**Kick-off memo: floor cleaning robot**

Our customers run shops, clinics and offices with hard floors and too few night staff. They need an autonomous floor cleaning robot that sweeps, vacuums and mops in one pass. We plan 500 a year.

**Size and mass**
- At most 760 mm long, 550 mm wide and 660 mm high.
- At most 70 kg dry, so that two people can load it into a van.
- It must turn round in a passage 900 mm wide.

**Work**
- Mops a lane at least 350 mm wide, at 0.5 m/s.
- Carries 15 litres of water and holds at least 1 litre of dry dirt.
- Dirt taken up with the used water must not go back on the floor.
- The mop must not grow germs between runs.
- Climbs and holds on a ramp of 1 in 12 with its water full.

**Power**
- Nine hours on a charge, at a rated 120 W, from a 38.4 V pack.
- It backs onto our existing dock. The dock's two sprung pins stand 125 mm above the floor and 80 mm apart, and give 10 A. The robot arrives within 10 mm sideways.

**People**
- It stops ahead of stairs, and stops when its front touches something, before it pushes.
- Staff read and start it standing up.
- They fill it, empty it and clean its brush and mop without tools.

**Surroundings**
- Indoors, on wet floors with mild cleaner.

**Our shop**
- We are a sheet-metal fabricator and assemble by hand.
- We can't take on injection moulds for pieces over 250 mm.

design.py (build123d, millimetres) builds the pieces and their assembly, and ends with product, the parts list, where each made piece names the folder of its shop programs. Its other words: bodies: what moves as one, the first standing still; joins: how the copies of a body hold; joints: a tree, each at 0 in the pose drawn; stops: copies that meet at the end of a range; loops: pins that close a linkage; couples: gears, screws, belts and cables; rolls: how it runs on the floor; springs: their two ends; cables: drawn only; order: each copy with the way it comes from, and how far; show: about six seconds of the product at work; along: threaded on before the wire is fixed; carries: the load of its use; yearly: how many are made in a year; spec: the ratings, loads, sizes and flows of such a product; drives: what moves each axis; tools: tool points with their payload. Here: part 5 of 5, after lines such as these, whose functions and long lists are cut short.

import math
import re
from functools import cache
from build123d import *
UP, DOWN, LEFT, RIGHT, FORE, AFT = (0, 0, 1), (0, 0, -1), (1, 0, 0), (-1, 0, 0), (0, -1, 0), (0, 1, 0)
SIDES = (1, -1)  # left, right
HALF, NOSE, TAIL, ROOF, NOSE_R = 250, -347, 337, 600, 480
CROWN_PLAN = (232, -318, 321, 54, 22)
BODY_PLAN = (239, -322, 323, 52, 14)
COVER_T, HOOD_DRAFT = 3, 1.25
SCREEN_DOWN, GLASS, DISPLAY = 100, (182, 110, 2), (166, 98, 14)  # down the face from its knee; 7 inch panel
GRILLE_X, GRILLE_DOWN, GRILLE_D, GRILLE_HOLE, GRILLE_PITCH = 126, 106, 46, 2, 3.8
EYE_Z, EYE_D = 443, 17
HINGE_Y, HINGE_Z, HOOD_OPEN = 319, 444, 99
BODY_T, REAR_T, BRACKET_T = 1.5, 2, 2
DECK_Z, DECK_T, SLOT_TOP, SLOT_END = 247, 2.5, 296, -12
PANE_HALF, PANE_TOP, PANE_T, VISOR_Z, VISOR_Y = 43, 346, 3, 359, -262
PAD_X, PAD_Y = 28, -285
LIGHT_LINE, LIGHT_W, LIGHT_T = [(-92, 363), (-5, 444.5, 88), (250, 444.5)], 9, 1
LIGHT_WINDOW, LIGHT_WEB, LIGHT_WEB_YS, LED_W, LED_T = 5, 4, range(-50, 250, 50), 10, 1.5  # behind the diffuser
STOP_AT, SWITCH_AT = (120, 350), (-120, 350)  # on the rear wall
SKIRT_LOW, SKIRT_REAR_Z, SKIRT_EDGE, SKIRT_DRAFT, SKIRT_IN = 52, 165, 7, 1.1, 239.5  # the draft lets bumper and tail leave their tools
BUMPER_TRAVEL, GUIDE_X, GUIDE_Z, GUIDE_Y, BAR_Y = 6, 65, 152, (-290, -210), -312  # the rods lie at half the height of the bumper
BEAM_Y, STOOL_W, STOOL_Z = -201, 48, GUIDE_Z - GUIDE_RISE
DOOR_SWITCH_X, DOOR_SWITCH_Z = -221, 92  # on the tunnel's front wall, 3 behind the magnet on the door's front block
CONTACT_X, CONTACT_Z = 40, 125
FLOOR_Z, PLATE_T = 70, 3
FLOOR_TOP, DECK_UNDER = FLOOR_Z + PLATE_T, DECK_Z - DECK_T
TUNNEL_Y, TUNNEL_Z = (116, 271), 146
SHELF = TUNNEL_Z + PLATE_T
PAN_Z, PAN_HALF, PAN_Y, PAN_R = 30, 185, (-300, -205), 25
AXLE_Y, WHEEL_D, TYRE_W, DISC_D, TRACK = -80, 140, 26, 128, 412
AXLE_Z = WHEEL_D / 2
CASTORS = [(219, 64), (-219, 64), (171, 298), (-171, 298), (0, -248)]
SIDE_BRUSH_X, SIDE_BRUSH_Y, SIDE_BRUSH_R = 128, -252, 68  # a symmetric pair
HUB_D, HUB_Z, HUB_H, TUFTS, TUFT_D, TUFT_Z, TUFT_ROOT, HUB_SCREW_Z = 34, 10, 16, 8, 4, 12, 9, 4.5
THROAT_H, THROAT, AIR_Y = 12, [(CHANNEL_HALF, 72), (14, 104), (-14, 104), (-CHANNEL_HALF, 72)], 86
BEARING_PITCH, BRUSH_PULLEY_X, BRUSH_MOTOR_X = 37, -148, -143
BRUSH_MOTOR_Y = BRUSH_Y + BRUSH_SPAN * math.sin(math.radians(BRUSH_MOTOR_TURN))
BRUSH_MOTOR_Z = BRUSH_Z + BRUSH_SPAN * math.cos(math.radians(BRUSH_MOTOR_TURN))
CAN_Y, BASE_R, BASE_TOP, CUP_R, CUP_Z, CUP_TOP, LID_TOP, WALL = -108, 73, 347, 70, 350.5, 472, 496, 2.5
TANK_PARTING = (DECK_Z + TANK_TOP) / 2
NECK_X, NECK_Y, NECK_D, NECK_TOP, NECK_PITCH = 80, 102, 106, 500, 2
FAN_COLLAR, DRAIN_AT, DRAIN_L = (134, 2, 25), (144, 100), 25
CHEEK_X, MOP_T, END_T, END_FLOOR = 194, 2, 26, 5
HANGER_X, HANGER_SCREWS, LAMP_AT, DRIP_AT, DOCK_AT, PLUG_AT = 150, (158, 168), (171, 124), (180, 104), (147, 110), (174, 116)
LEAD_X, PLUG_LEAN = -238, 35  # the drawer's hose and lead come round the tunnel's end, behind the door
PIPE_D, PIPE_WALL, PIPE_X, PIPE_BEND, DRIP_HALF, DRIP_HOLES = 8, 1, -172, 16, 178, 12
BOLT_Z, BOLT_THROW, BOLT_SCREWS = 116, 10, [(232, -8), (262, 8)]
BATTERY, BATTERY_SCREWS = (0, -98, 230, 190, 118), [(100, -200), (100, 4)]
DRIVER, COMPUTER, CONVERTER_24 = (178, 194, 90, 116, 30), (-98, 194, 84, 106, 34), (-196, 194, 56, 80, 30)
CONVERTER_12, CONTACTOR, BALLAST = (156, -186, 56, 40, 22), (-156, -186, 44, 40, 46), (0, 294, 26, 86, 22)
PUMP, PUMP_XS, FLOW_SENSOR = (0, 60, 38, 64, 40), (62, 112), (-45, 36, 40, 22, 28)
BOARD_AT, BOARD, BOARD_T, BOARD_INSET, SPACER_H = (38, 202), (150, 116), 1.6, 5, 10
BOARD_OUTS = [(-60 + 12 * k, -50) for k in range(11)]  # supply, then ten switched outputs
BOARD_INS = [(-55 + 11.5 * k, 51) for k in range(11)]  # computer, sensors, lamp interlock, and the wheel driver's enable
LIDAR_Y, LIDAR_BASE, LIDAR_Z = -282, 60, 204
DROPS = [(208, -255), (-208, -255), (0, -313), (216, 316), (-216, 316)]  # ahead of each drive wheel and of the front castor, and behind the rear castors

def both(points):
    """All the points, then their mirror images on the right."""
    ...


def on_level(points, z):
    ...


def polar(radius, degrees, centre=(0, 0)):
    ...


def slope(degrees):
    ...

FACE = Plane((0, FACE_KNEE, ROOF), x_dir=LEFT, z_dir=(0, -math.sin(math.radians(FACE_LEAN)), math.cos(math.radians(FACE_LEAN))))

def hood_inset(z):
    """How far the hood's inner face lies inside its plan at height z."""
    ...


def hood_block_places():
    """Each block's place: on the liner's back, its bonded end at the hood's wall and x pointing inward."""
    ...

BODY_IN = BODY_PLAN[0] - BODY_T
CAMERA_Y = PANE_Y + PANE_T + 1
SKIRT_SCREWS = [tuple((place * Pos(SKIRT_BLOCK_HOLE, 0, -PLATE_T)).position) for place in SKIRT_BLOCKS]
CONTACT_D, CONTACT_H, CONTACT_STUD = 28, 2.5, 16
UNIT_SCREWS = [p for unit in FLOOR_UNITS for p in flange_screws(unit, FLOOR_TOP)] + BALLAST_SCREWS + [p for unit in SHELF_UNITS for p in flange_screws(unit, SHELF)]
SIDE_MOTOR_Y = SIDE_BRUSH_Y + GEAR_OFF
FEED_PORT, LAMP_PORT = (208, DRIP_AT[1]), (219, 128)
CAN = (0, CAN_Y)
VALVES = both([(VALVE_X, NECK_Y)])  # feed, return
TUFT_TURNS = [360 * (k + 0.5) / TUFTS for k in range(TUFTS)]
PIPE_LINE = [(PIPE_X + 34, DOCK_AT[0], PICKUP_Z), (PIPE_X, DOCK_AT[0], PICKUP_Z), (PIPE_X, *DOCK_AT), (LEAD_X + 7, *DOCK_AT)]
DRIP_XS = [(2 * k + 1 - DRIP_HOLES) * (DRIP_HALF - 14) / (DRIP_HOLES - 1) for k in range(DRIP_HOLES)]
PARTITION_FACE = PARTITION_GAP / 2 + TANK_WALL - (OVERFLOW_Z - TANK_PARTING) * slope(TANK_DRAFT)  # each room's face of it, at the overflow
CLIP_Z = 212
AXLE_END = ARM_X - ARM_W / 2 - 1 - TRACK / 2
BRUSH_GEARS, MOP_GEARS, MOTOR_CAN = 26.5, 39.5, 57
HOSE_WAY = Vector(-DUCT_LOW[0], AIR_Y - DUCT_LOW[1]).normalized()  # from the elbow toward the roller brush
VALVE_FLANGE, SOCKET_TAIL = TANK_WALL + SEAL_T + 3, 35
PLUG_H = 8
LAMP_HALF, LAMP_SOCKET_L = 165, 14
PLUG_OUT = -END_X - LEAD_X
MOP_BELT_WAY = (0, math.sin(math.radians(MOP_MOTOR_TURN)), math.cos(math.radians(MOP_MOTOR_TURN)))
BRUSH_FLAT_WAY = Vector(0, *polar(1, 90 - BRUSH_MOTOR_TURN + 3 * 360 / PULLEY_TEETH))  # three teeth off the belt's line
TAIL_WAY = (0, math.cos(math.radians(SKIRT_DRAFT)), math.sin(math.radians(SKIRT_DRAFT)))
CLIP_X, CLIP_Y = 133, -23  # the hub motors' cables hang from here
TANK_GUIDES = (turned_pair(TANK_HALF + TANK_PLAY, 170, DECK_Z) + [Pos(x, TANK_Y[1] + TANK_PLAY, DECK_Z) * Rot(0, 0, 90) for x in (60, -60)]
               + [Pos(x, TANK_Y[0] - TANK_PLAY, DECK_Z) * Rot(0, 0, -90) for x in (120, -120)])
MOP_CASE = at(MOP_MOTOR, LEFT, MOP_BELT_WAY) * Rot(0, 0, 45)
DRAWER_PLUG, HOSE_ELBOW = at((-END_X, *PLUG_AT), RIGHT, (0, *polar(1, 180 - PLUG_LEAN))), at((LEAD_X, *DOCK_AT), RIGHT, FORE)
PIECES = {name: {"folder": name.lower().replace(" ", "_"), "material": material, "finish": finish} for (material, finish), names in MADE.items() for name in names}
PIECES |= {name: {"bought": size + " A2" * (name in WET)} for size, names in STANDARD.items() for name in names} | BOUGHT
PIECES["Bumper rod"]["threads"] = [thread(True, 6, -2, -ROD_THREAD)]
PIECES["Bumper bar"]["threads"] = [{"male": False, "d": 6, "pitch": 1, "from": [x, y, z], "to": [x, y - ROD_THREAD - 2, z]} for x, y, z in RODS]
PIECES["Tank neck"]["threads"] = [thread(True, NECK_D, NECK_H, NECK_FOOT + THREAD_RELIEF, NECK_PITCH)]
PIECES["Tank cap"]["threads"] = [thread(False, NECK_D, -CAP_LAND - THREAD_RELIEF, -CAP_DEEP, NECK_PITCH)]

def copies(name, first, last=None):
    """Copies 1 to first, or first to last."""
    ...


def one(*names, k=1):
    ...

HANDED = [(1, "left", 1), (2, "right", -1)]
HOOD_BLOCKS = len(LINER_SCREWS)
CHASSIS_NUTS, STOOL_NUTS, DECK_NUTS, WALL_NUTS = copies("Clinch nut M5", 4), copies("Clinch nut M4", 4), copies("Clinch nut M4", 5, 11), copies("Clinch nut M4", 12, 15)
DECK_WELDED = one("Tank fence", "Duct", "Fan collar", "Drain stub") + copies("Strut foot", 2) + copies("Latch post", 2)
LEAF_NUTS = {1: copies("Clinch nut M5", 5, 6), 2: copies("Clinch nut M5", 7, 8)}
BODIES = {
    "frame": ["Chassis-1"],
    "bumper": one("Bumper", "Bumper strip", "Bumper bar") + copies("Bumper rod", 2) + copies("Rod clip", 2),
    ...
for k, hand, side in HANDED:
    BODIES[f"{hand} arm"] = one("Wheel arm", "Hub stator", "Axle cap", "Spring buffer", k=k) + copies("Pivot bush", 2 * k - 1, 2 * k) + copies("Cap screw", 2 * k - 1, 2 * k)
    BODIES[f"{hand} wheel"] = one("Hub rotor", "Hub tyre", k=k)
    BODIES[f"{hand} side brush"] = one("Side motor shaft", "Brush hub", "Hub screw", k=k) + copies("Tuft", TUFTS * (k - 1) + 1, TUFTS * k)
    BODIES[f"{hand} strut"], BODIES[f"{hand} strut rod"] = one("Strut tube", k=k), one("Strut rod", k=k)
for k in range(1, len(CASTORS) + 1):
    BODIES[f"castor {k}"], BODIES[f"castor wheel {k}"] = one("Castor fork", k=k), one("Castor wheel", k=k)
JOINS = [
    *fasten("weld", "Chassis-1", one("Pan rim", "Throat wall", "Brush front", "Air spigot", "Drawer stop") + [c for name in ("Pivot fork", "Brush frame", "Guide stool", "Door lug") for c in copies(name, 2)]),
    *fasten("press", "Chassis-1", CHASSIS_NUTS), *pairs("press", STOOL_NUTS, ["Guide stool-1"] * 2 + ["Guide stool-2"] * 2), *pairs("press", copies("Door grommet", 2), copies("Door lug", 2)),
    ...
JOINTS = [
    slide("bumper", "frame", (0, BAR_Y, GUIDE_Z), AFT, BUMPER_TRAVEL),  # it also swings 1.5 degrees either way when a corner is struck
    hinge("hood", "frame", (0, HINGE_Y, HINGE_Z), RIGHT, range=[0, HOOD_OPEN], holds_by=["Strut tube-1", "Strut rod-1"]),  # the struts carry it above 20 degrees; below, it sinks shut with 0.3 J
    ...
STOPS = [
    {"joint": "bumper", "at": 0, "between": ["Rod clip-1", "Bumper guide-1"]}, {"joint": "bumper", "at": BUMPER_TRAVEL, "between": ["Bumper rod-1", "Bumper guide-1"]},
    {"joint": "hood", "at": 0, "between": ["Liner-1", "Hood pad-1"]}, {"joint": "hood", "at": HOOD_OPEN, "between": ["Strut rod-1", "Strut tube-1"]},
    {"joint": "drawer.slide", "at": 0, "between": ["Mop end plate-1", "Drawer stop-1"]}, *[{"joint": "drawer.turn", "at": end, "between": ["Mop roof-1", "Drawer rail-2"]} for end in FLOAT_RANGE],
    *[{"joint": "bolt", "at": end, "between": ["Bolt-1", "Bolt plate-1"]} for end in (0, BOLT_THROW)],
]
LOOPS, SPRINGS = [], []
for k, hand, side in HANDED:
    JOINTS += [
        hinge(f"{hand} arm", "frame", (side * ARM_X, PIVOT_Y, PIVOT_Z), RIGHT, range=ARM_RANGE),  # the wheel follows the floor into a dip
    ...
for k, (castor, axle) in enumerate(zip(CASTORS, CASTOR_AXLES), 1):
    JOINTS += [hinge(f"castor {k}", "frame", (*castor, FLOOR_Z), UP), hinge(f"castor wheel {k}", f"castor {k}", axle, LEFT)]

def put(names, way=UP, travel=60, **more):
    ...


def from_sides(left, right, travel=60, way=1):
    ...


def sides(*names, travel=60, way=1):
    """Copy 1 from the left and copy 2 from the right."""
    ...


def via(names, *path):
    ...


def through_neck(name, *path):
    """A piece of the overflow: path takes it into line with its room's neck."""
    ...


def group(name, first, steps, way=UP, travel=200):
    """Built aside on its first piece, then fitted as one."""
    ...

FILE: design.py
def arm_steps(k, hand, side):
    return group(f"{hand} arm", f"Wheel arm-{k}", [
        *from_sides(f"Pivot bush-{2 * k - 1}", f"Pivot bush-{2 * k}", 20), put(f"Spring buffer-{k}"), put(one("Hub stator", "Hub rotor", "Hub tyre", k=k), DOWN),
        put(f"Axle cap-{k}", DOWN), put(copies("Cap screw", 2 * k - 1, 2 * k), DOWN)]) + [
        put(f"Pivot screw-{k}", (side, 0, 0)), put(f"Pivot nut-{k}", (-side, 0, 0), 14), put(f"Wheel spring-{k}"),
        *group(f"{hand} bridge", f"Spring bridge-{k}", [put(f"Spring buffer-{k + 2}", DOWN, 15), put(f"Buffer nut-{k}")])]


def side_brush_steps(k, hand, side):
    tufts = [put(f"Tuft-{TUFTS * (k - 1) + n}", (*polar(1, turn), 0), 20) for n, turn in enumerate(TUFT_TURNS, 1)]
    return group(f"{hand} side brush", f"Brush hub-{k}", tufts, DOWN, 40) + [put(f"Hub screw-{k}", AFT, 15)]


def hinge_steps(k, hand, side):
    out, inward = (side, 0, 0), (-side, 0, 0)
    return group(f"{hand} hinge", f"{hand.title()} hinge leaf-1", [
        put(LEAF_NUTS[k], FORE, 15), put(f"{hand.title()} hood rail-1", UP, 40), put(f"Hinge screw-{k}", inward, 20), put(f"Hinge nut-{k}", out, 20),
        put(one("Strut tube", "Strut rod", "Ball stud", "Long ball stud", k=k), out, 30), put([f"Stud nut-{k}", f"Stud nut-{k + 2}"], inward, 20)], DOWN, 80)


BLOCK_WAYS = [tuple(place.x_axis.direction) for place in hood_block_places()]
INSIDE_FACE = tuple(-FACE.z_dir)

ORDER = [
    {"put": ["Chassis-1"]}, put(CHASSIS_NUTS, DOWN), put(one("Pan rim", "Throat wall", "Brush front", "Drawer stop"), DOWN), put(one("Underpan", "Brush channel"), DOWN), *sides("Brush frame"),
    put(["Air spigot-1"] + copies("Pivot fork", 2) + copies("Door lug", 2)), *[step for k in (1, 2) for step in group(f"stool {k}", f"Guide stool-{k}", [put(STOOL_NUTS[2 * k - 2:2 * k], DOWN)], UP, 60)],
    put("Brush lip-1", DOWN), put(copies("Drawer rail", 2), DOWN, 80), put(copies("Rail screw", 4), FORE, 15), put(copies("Rail screw", 5, 8), AFT, 15),
    put(copies("Port grommet", 2), AFT, 15), put("Port grommet-3"), put(copies("Door grommet", 2), RIGHT, 15), put("Door switch-1"),
    *group("drip bar", "Drip bar-1", [*sides("Hanger"), put("Bar plug-1", RIGHT)], DOWN, 150), put(copies("Hanger screw", 4), DOWN, 100),
    *sides("Lamp grommet", travel=120), put("UV lamp-1", RIGHT, 400), put("Lamp socket-1", LEFT),

    put("Brush end-1", RIGHT), put(copies("Brush end screw", 2), RIGHT), put(one("Bearing housing", "Bearing insert"), RIGHT), put(copies("Bearing screw", 2), RIGHT), put("Brush shaft-1", LEFT, 320), put("Collar screw-1", DOWN),
    *group("brush drive", "Motor bracket-1", [put(one("Brush motor", "Brush motor shaft"), LEFT), put(copies("Motor screw", 4), RIGHT)], UP, 80), put(copies("Bracket screw", 2), DOWN),
    put("Pulley-1", RIGHT), via(["Pulley-2"], (-22, 0, 0), (0, 0, 100)), put("Pulley screw-1", tuple(-BRUSH_FLAT_WAY)), put("Pulley screw-2", tuple(BRUSH_FLAT_WAY)),
    {"put": ["Belt-1"], "in_place": "wound"},  # each belt goes over its flanges with the motor slid in, and is then tensioned
    *[put(one("Castor head", "Castor fork", "Castor wheel", k=k), DOWN) for k in range(1, len(CASTORS) + 1)], put(copies("Castor nut", len(CASTORS))), put(copies("Droop pad", 2)),
    *[step for handed in HANDED for step in arm_steps(*handed)], put(copies("Bridge screw", 4), UP, 120), put(copies("Bridge nut", 4), DOWN),
    *group("roller", "Brush core-1", [put(copies("Strip brush", 4), LEFT, 270)], LEFT, 400), *group("brush cap", "Brush cap-1", [put("Ball bearing-5", LEFT, 15)], LEFT, 20), put(copies("Brush thumb screw", 2), LEFT, 15),
    *[put(one("Side motor", "Side motor shaft", k=k), UP, 80) for k in (1, 2)], put(copies("Side motor screw", 6), DOWN), *[step for handed in HANDED for step in side_brush_steps(*handed)],

    put(copies("Bumper guide", 2) + copies("Beam switch", 2) + copies("Drop sensor", len(DROPS))), put(copies("Guide screw", 4) + copies("Beam screw", 4)), put(copies("Sensor nut", len(DROPS)), DOWN),
    *group("bumper", "Bumper-1", [put("Bumper strip-1", FORE), put("Bumper bar-1", AFT, 120), put(copies("Bumper rod", 2), AFT, 100), put(copies("Bumper spring", 2), AFT, 120)], FORE, 150),
    put(copies("Rod clip", 2)),
    put(one("Battery", "Converter 12 V", "Contactor", "Flow sensor", "Lamp ballast", "Wheel driver", "Computer", "Converter 24 V") + copies("Pump", 2) + copies("Spacer", 4), UP, 180),
    put(copies("Battery screw", 4) + copies("Unit screw", len(UNIT_SCREWS)), UP, 180), put("Controller board-1"), put(copies("Board screw", 4)),
    put(copies("Post", 6), UP, 180), put(copies("Post screw", 6), DOWN), put("Air hose-1"), put("Hose joiner-1", tuple(-HOSE_WAY)), put("Air elbow-1", tuple(-HOSE_WAY)),

    # The breaker is reset from outside, and the contactor, the pumps, their hoses and the plugs in the nose are reached with the skirts off. For a new pack the deck is lifted by its six screws.
    *group("deck", "Deck-1", [
        put(DECK_NUTS, DOWN), put("Lidar cradle-1", DOWN), put(DECK_WELDED), put(["Fence front-1"] + copies("Tank guide", len(TANK_GUIDES))),
        put(copies("Bulkhead seal", 2)), put(copies("Tank socket", 2)), put(one("Lidar", "Fan", "Nose grommet") + copies("Loom grommet", 3)),
        put(copies("Lidar screw", 2) + copies("Fan screw", 3) + copies("Bulkhead nut", 2), DOWN), put("Air gasket-1"), put("Fan housing-1", UP, 180), put(copies("Housing screw", 3), UP, 180),
        put("Duct head-1"), put("Duct gasket-1"), put(copies("Cable clip", 2), DOWN)], UP, 80),
    put(copies("Post screw", 7, 12)), put("Air gasket-2"),
    put("Dust cup-1", UP, 140), put("Air filter-1", UP, 140), *group("lid", "Canister lid-1", [put("Lid gasket-1", DOWN)], UP, 60),
    *sides("Latch", travel=20), *from_sides(["Latch screw-1", "Latch screw-3"], ["Latch screw-2", "Latch screw-4"]),
    *group("body", "Slot ceiling-1", [
        put("Slot wall-1", DOWN), *from_sides("Left side-1", "Right side-1", 240), put("Rear wall-1", AFT), put(WALL_NUTS, FORE, 20), put(copies("Body lug", 4), UP, 220), put(one("Visor", "Nose strip"), UP, 80), put("Depth camera-1", FORE),
        put(copies("Camera screw", 2), DOWN), put("Camera pane-1", FORE), put(one("Hood switch", "Edge trim") + copies("Hood pad", 2)), put(copies("Pad nut", 2), DOWN, 20),
        *sides("Light diffuser"), *sides("LED strip", way=-1),
        put(one("Stop button", "Main switch"), AFT), put(one("Stop button nut", "Main switch nut"), FORE)], UP, 360),
    put(copies("Lug screw", 4), UP, 220), put("Service panel-1", AFT), put(copies("Panel screw", 4), AFT),
    *group("tank", "Tank-1", [
        put(["Tank handle-1"] + copies("Tank neck", 2)), *sides("Tank vent"), put(copies("Bulkhead seal", 3, 4), UP, 290), put(copies("Tank valve", 2), UP, 290), put(copies("Bulkhead nut", 3, 4), DOWN),
        *[through_neck(f"Overflow grommet-{k}", (side * (NECK_X - PARTITION_FACE), 0, 0)) for k, _, side in HANDED], through_neck("Overflow elbow-1", (-62, 0, 0)),
        through_neck("Water filter-2", (0, 0, -18), (-42, 0, 0), (0, 0, 18)), put("Water filter-1", UP, 260),
        *[step for k in (1, 2) for step in group(f"cap {k}", f"Tank cap-{k}", [put(f"Cap gasket-{k}", DOWN, 30)], UP, 60)]], UP, 290),

    *group("hood", "Hood-1", [
        put("Screen-1", tuple(FACE.z_dir)), put(copies("Speaker", 2), INSIDE_FACE), put("Eye camera-1", AFT), *[put(f"Hood block-{k}", way, 40) for k, way in enumerate(BLOCK_WAYS, 1)],
        put("Liner-1", DOWN, 220), put(["Hood magnet-1"] + copies("Nose rib", 2), DOWN), *[step for handed in HANDED for step in hinge_steps(*handed)], put(copies("Liner screw", HOOD_BLOCKS), DOWN)], UP, 240),
    put(copies("Leaf screw", 4), AFT),  # then the hood is swung open, and the two lower stud nuts are tightened on their forks

    *group("left skirt", "Left skirt-1", [put(copies("Skirt block", 3), RIGHT)], LEFT, 60), *group("right skirt", "Right skirt-1", [put(copies("Skirt block", 4, 5), LEFT)], RIGHT, 60),
    *group("tail skirt", "Tail skirt-1", [put(copies("Skirt block", 6, 7), FORE), put(copies("Charge contact", 2), TAIL_WAY), put(copies("Contact nut", 2), tuple(-v for v in TAIL_WAY))], AFT, 60),
    put(copies("Skirt screw", len(SKIRT_SCREWS)), DOWN),
    *group("drawer", "Mop roof-1", [
        put(one("Mop tray", "Mop guard"), DOWN),
        *group("drive cheek", "Drive cheek-1", [put(copies("Weld nut M4", 4)[::2], RIGHT, 10)], LEFT, 60),
        *group("front cheek", "Front cheek-1", [put(copies("Weld nut M4", 4)[1::2] + copies("Weld nut M3", 2), LEFT, 10), put("Drawer grip-1", RIGHT)], RIGHT, 60),
        via(["Pickup pipe-1"], (55, 0, 0), (0, 0, 100)), via(["Strainer-1"], (20, 0, 0), (0, 0, 100)), put("Drawer socket-1", RIGHT), put("Plug nut-1", LEFT, 35),
        put(one("Mop motor", "Mop motor shaft"), RIGHT, 30), put(copies("Motor screw", 5, 6), LEFT),
        *group("left mop end", "Left mop end-1", [put(copies("Ball bearing", 4)[::2], RIGHT, 15)], LEFT, 60), put(one("Sponge shaft", "Wringer"), RIGHT, 440),
        put("Pulley-3", LEFT), put("Pulley screw-3", MOP_BELT_WAY, 30), put("Pulley-4", LEFT), put("Pulley screw-4", MOP_BELT_WAY), {"put": ["Mop belt-1"], "in_place": "wound"},
        put("Mop end plate-1", LEFT), put(copies("End screw", 2), LEFT), *group("sponge", "Sponge core-1", [put("Sponge-1", LEFT, 400)], RIGHT, 440),
        *group("right mop end", "Right mop end-1", [put(copies("Ball bearing", 4)[1::2], LEFT, 15)], RIGHT, 60), put("Mop end plate-2", RIGHT), put(copies("Mop thumb screw", 2), RIGHT)], RIGHT, 480),
    via(one("Bolt plate", "Bolt"), (0, -BOLT_THROW, 0), (-60, 0, 0)), put(copies("Bolt screw", 2), RIGHT), put(one("Drawer plug", "Hose elbow"), RIGHT),
    *group("door", "Mop door-1", [put(copies("Door block", 2), LEFT), put(copies("Door peg", 2), LEFT, 30), put("Door magnet-1", AFT)], RIGHT, 60),
]


# ---------------------------------------------------------------- cables and hoses

def lead(d, start, end, moves, finish="black rubber", on="frame", corners_on=99):
    """Runs from start to end by straight moves. A move takes each axis that it names to the figure given, or to the end's own.
    Corners are rounded to 3.5 diameters; the last corners_on of them, and the end, ride on the body named."""
    corners = [Vector(start)]
    for move in moves.split():
        point = list(corners[-1])
        for axis, figure in re.findall(r"([xyz])(-?[\d.]*)", move):
            point["xyz".index(axis)] = float(figure) if figure else end["xyz".index(axis)]
        corners.append(Vector(point))
    corners.append(Vector(end))
    ways = [(b - a).normalized() for a, b in zip(corners, corners[1:])]
    stops = [("frame" if corners_on < len(corners) else on, corners[0], ways[0])]
    for k, (corner, into, out) in enumerate(zip(corners[1:], ways, ways[1:]), 2):
        reach, body = 3.5 * d * slope(into.get_angle(out) / 2), on if len(corners) - k <= corners_on else "frame"
        stops += [(body, corner - into * reach, into), (body, corner + out * reach, out)]
    stops.append((on, corners[-1], ways[-1]))
    return {"d": d, "finish": finish, "through": [[body, [round(v, 1) for v in point], [round(v, 3) for v in way]] for body, point, way in stops]}


def twin(cable):
    """Two thin wires side by side along a cable's way."""
    return [{**cable, "d": cable["d"] / 2, "through": [[body, [round(v + side * 0.6, 1) for v in point], way] for body, point, way in cable["through"]]} for side in SIDES]


def socket_on(unit, floor, x, y):
    return unit[0] + x, unit[1] + y, floor + unit[4] + PLUG_H


def on_face(x, down, deep):
    return tuple(FACE.from_local_coords((x, -down, -deep)))


RED, SIGNAL, HOSE = "#c0281e rubber", "grey rubber", "#bcd6e6 plastic"
PACK = [(x, BATTERY[1] + 30, FLOOR_TOP + BATTERY[4] + 7) for x in (-92, -70, -56)]  # output, charge minus, charge plus
CONTACTOR_IN, CONTACTOR_COIL, CONTACTOR_OUT, CONTACTOR_AUX = [socket_on(CONTACTOR, FLOOR_TOP, x, y) for x, y in ((12, 11), (12, -11), (-12, -11), (-12, 11))]
DRIVER_RIGHT, DRIVER_IN, DRIVER_LEFT, DRIVER_CAN, DRIVER_ENABLE = [socket_on(DRIVER, SHELF, x, y) for x, y in ((-28, -50), (0, -50), (28, -50), (0, 50), (-28, 50))]
PC_FRONT, PC_REAR = [[socket_on(COMPUTER, SHELF, x + half, y) for x in (-26, 0, 26) for half in (-4, 4)] for y in (-45, 45)]
OUTS, INS = [[(BOARD_AT[0] + x, BOARD_AT[1] + y, SHELF + SPACER_H + BOARD_T) for x, y in row] for row in (BOARD_OUTS, BOARD_INS)]
BALLAST_IN, BALLAST_OUT = [socket_on(BALLAST, FLOOR_TOP, side * 34, 0) for side in (-1, 1)]
SWITCH_TAGS = [(SWITCH_AT[0] + side * 4, BODY_PLAN[2] - 20, SWITCH_AT[1]) for side in SIDES]
CONTACT_STUDS = both([(CONTACT_X, TAIL - CONTACT_STUD - 0.6, CONTACT_Z)])
AXLE_ENDS = both([(TRACK / 2 + AXLE_END, AXLE_Y, AXLE_Z)])
SIDE_TAGS = both([(SIDE_BRUSH_X + 11, SIDE_MOTOR_Y, PAN_Z + BRACKET_T + 58.8)])
PUMP_TAGS = [(x, PUMP[1] - PUMP[3] / 2, FLOOR_TOP + PUMP[4] / 2) for x in PUMP_XS]
PUMP_TAILS = [(x + side, PUMP[1] + PUMP[3] / 2 - 13, FLOOR_TOP + PUMP[4] + 10) for x in PUMP_XS for side in (-10, 10)]
TANK_TAILS = on_level(VALVES, DECK_Z - SOCKET_TAIL)
FLOW_TAILS = [(FLOW_SENSOR[0] + side * (FLOW_SENSOR[2] / 2 + 10), FLOW_SENSOR[1], FLOOR_TOP + FLOW_SENSOR[4] / 2) for side in SIDES]
LED_TAGS = both([(BODY_IN - LED_T, LIGHT_LINE[-1][0] - 6, LIGHT_LINE[-1][1])])
BEAM_TAGS, DROP_TAGS = both([(GUIDE_X + 9, BEAM_Y, STOOL_Z + 30)]), on_level(DROPS, FLOOR_TOP + 24)

# Supply rails
#   38.4 V, 18 A at the peak: from the pack (protection board, thermistor, 40 A fuse) through the main switch, a 20 A breaker, to the contactor's input; 2 x 2.5 mm2.
#                 The pack charges through the two contacts at the tail, 10 A.
#   38.4 V drives, 17 A at the peak: behind the contactor, whose coil runs through the stop button. It feeds the wheel driver (9.3 A) and the 24 V converter (7.7 A),
#                 so the stop button cuts every motor, the lamp and both brake coils, and the brakes' springs stop and hold the robot: 171 N, against 60 N on 1 in 12.
#                 When the power returns the driver stays off and the brakes on, until the screen's start key is pressed.
#   24 V, 11 A at the peak: from its 15 A converter to the controller board.
#   12 V, 2.3 A:  from its 5 A converter, ahead of the contactor, to the computer, which passes it to the lidar and the screen and gives 5 V to the cameras.
# Loads and sensors
#   Hub motors, 15 A peak in each phase and 4.5 A each from the rail: wheel driver; one cable each holds three phases, the Hall sensors, the encoder and the brake's coil (0.2 A).
#   Board outputs, low-side MOSFETs with flyback diodes and a resettable fuse each: J2 right light, J3 mop motor 3 A (through the drawer's plug), J4 roller brush 3 A,
#                 J5 right side brush 0.7 A, J6 fan 2 A, J7 lamp ballast 0.8 A, J8 return pump, J9 feed pump 0.2 A, J10 left side brush, J11 left light.
#                 J3, J4, J5 and J10 have shunts: a motor that stays over its rated current for a second is switched off, and the jam is reported.
#   Board inputs: J12 computer (serial), J13 and J19 bumper beams, J14, J16 and J20 front drop sensors, J15 and J21 rear drop sensors,
#                 J18 flow sensor: when no water comes back for 20 s, the feed pump stops.
#                 J17 is the lamp's interlock: the hood switch and the door switch, in series with a bridge in the drawer's socket that two cores of the mop's cable reach.
#   Computer: wheel driver (CAN), lidar, depth camera, and past the hinge the screen, the eye camera and both speakers.
# Water runs in silicone hose 6 x 8, stretched over the 8 mm tails and tied: the tank's clean room and its filter, feed pump, drip bar; then tray, strainer, flow sensor, return pump,
# and the dirty room, which is emptied by its own cap. With the clean room alone filled, nothing comes back to it. With both filled, for a long run on 15 litres, the dirt settles
# and stays in the dirty room, whose only way to the clean one is through the overflow's filter. The deck's drain ends ahead of the sponge.
CABLES = [
    lead(6, PACK[0], SWITCH_TAGS[0], "y-20 x-140y40z228 y200 xy279z228 z", RED),
    lead(6, SWITCH_TAGS[1], CONTACTOR_IN, "y279 z217 x-150y200 y-100 xy", RED),
    lead(4, CONTACT_STUDS[0], PACK[2], "y300 z202 x-45y260 y-20 xy-50z", RED),
    lead(4, CONTACT_STUDS[1], PACK[1], "y300 z202 x-52y260 y-20 xy-50z"),
    lead(4, (STOP_AT[0], BODY_PLAN[2] - 30, STOP_AT[1]), CONTACTOR_COIL, "y278 z238 x-124y262 y"),
    lead(6, CONTACTOR_OUT, DRIVER_IN, "z170 x-110y-243z190 x110 x186y-150z222 y100 xy", RED),
    lead(5, CONTACTOR_AUX, socket_on(CONVERTER_24, SHELF, 0, -33), "z210 x-196y-100 y", RED),
    lead(4, (CONTACTOR_IN[0] + 5, CONTACTOR_IN[1], CONTACTOR_IN[2] - 4), socket_on(CONVERTER_12, FLOOR_TOP, -16, 0), "x-124 z176 y-228 x125 xy", RED),
    lead(4, socket_on(CONVERTER_12, FLOOR_TOP, 16, 0), PC_FRONT[5], "z238 x154y20 y128 x-20 xy", RED),
    lead(5, socket_on(CONVERTER_24, SHELF, 0, 33), OUTS[0], "z208 y190 x-40 xy", RED),
    lead(6, DRIVER_LEFT, AXLE_ENDS[0], f"z{CLIP_Z} y60 x{CLIP_X}y15 y-40 yz150 z", on="left arm", corners_on=1),
    lead(6, DRIVER_RIGHT, AXLE_ENDS[1], f"z226 x100y132 x-100 x{-CLIP_X}y40z{CLIP_Z} y-40 yz150 z", on="right arm", corners_on=1),
    lead(4, PC_REAR[4], DRIVER_CAN, "z230 y256x-20 x130 xy", SIGNAL),
    lead(4, PC_REAR[5], INS[0], "z214 xy", SIGNAL),
    lead(3, OUTS[1], LED_TAGS[1], "z222 x-123y273 z264 x-186y z"),
    lead(4, OUTS[2], tuple((DRAWER_PLUG * Pos(16, 0, PLUG_OUT)).position), "z190 y125 x-120y108z160 x-205y100z140 xy112 y140", on="drawer plug", corners_on=1),
    lead(4, (8 - CHEEK_X, *PLUG_AT), tuple((MOP_CASE * Pos(12, 0, -MOP_GEARS - MOTOR_CAN - 6)).position), "x-176y200 y x-100z", on="drawer"),
    lead(4, OUTS[3], (BRUSH_MOTOR_X + BRUSH_GEARS + MOTOR_CAN + 6, BRUSH_MOTOR_Y, BRUSH_MOTOR_Z + 12), "z198 y125 x-34y z"),
    lead(4, OUTS[4], SIDE_TAGS[1], "z208 y105 x-34y80 y-66 x-44y-170 xy"),
    lead(4, OUTS[5], (*CAN, DECK_Z), "z216 y98 x-26y88 y-40 xy"),
    lead(4, OUTS[6], BALLAST_IN, "z192 x38y190 y262 xy"),
    lead(4, BALLAST_OUT, (LAMP_HALF + LAMP_SOCKET_L, *LAMP_AT), f"z123 y314x100 x190 x229y280z158 y92 x{LAMP_PORT[0]}z{LAMP_PORT[1]} y"),
    lead(3, OUTS[7], PUMP_TAGS[0], "z200 x40y112 y60 xy10 z"),
    lead(3, OUTS[8], PUMP_TAGS[1], "z200 x92y125 y60 xy10 z"),
    lead(4, OUTS[9], SIDE_TAGS[0], "z210 x118y120 y-200 xy"),
    lead(3, OUTS[10], LED_TAGS[0], "z218 x126y274 z300 x185y z"),
    lead(3, INS[1], BEAM_TAGS[1], "z212 x-38y170 y-170 xy", SIGNAL),
    lead(3, INS[2], DROP_TAGS[1], "z234 y213 x-210 y-140 xy", SIGNAL),
    lead(3, INS[3], DROP_TAGS[4], "z194 y266 x-200 xy290 yz150", SIGNAL),
    lead(3, INS[4], DROP_TAGS[2], "z226 x-24y160 y-60 x-16y-150z204 y-206 z118 x0y-250 y", SIGNAL),
    *twin(lead(3, INS[5], (0, PAD_Y + 14, VISOR_Z + 3.5), "z234 y180 x-30y70 y-150 x-9y-206 z340 xy-235z", SIGNAL)),
    *twin(lead(3, INS[5], OUTS[2], "z182 xy", SIGNAL)),
    *twin(lead(3, OUTS[2], (DOOR_SWITCH_X, TUNNEL_Y[0] - PLATE_T - 3.5, DOOR_SWITCH_Z + 14), "z176 y122 x-120y106z150 xyz122", SIGNAL)),
    lead(3, INS[6], socket_on(FLOW_SENSOR, FLOOR_TOP, 0, 0), "z204 x-45y130z176 y", SIGNAL),
    lead(3, INS[7], BEAM_TAGS[0], "z204 x112y190 y-175 xy", SIGNAL),
    lead(3, INS[8], DROP_TAGS[0], "z204 x222y200 y-140 xy", SIGNAL),
    lead(3, INS[9], DROP_TAGS[3], "z194 y266 x200 xy290 yz150", SIGNAL),
    lead(3, INS[10], DRIVER_ENABLE, "z212 xy", SIGNAL),
    lead(4, PC_FRONT[0], (-15, LIDAR_Y + LIDAR_BASE / 2, LIDAR_Z + 14), "z214 x-94y70 y-154 xy-201z", SIGNAL),
    lead(4, PC_FRONT[2], (-15, CAMERA_Y + 22, SLOT_TOP + 14), "z233 x-81y84 y-145 xy-207 z", SIGNAL),
    lead(5, PC_REAR[0], on_face(0, SCREEN_DOWN - DISPLAY[1] / 2, 9), "z213 x-9y279 z386 x-45y266z420 x-9y291z464 z575 xy150 y-207", SIGNAL, "hood", 4),
    lead(3, PC_REAR[1], (0, CROWN_PLAN[1] + hood_inset(EYE_Z) - COVER_T + 16, EYE_Z), "z226 x-2y286 z379 x-26y272z428 x-2y294z458 z568 x18y150 y-158 xy-230z505 z", SIGNAL, "hood", 6),
    *twin(lead(3, PC_REAR[2], on_face(GRILLE_X, GRILLE_DOWN - 12.5, 15), "z226 x6y279 z380 x30y270z420 x6y287z470 z575 xy150 y-189", SIGNAL, "hood", 4)),
    *twin(lead(3, PC_REAR[3], on_face(-GRILLE_X, GRILLE_DOWN - 12.5, 15), "z216 x4y274 z380 x42y264z412 x4y280z470 z581 xy150 y-189", SIGNAL, "hood", 4)),
    lead(8, TANK_TAILS[0], PUMP_TAILS[2], "z190 xyz145", HOSE),
    lead(8, PUMP_TAILS[3], (DRIP_HALF, *DRIP_AT), "z162 x208 z y", HOSE),
    lead(8, FLOW_TAILS[1], tuple((HOSE_ELBOW * Pos(18, 0, 0)).position), "x-95 x-135y48z130 x-200 xy85z", HOSE, "hose elbow", 1),
    lead(8, FLOW_TAILS[0], PUMP_TAILS[0], "x15 z165 xy", HOSE),
    lead(8, (*DRAIN_AT, DECK_Z - DRAIN_L), (*DRAIN_AT, SKIRT_LOW), "", HOSE),
    lead(8, PUMP_TAILS[1], TANK_TAILS[1], "z161 x42y79z190 xyz180", HOSE),
]

product = {
    "name": "Floor cleaning robot",
    "yearly": 500,
    "pieces": PIECES,
    "bodies": BODIES,
    "joins": JOINS,
    "joints": JOINTS,
    "stops": STOPS,
    "loops": LOOPS,
    "springs": SPRINGS,
    "couples": [
        {"follows": "brush rotor", "drive": "roller", "between": ["Pulley-2", "Pulley-1"], "belt": "Belt-1"},
        {"follows": "mop rotor", "drive": "sponge", "between": ["Pulley-4", "Pulley-3"], "belt": "Mop belt-1"},
        {"follows": "wringer", "drive": "sponge", "between": ["Wringer-1", "Sponge-1"], "friction": True},
    ],
    "rolls": {"along": FORE, "wheels": [[f"{hand} wheel", f"Hub tyre-{k}"] for k, hand, _ in HANDED] + [[f"castor wheel {k}", f"Castor wheel-{k}"] for k in range(1, len(CASTORS) + 1)]},
    "drives": [
        *[{"joint": f"{hand} wheel", "by": one("Hub stator", "Hub rotor", k=k), "rated": 5, "peak": 12, "speed": 410, "brake": True} for k, hand, _ in HANDED],
        *[{"joint": f"{hand} side brush", "by": one("Side motor", "Side motor shaft", k=k), "rated": 0.18, "peak": 0.5, "speed": 1200} for k, hand, _ in HANDED],
        {"joint": "roller", "by": one("Brush motor", "Brush motor shaft"), "rated": 0.19, "peak": 0.5, "speed": 6600},
        {"joint": "sponge", "by": one("Mop motor", "Mop motor shaft"), "rated": 1.1, "peak": 3, "speed": 660},
    ],
    "tools": [{"on": "Tank-1", "at": (0, NECK_Y, TANK_PARTING), "payload_kg": 15}],
    "carries": [{"on": ["Tank-1"], "newtons": 150}],  # 15 litres of water
    "cables": CABLES,
    "order": ORDER,
    "show": [
        {"move": {"roll": 700, "left side brush": 1440, "right side brush": 1440, "roller": 2880, "sponge": 720}, "seconds": 2.4, "steady": True},
        {"move": {"bumper": BUMPER_TRAVEL}, "seconds": 0.3},
        {"move": {"bumper": 0, "roll": 550}, "seconds": 0.7},
        {"move": {"hood": HOOD_OPEN}, "seconds": 1.5},
        {"move": {"hood": 0}, "seconds": 1.1},
    ],
    "spec": {"size": [2 * HALF, TAIL - NOSE, ROOF], "grams": 59000, "volts": 38.4, "watts": 120, "run_hours": 9, "flows": [
        {"of": "air", "bar": 0.02, "in": (0, AIR_Y, FLOOR_TOP), "out": (0, CAN_Y, CUP_TOP), "bore": 18},
        {"of": "water", "bar": 0.5, "in": (DRIP_HALF - 3, *DRIP_AT), "out": (DRIP_XS[0], *DRIP_AT), "bore": 5},
        {"of": "water", "bar": 0.5, "in": (PIPE_LINE[0][0] - 3, *PIPE_LINE[0][1:]), "out": (LEAD_X + 10, *DOCK_AT), "bore": 4},
    ]},
}
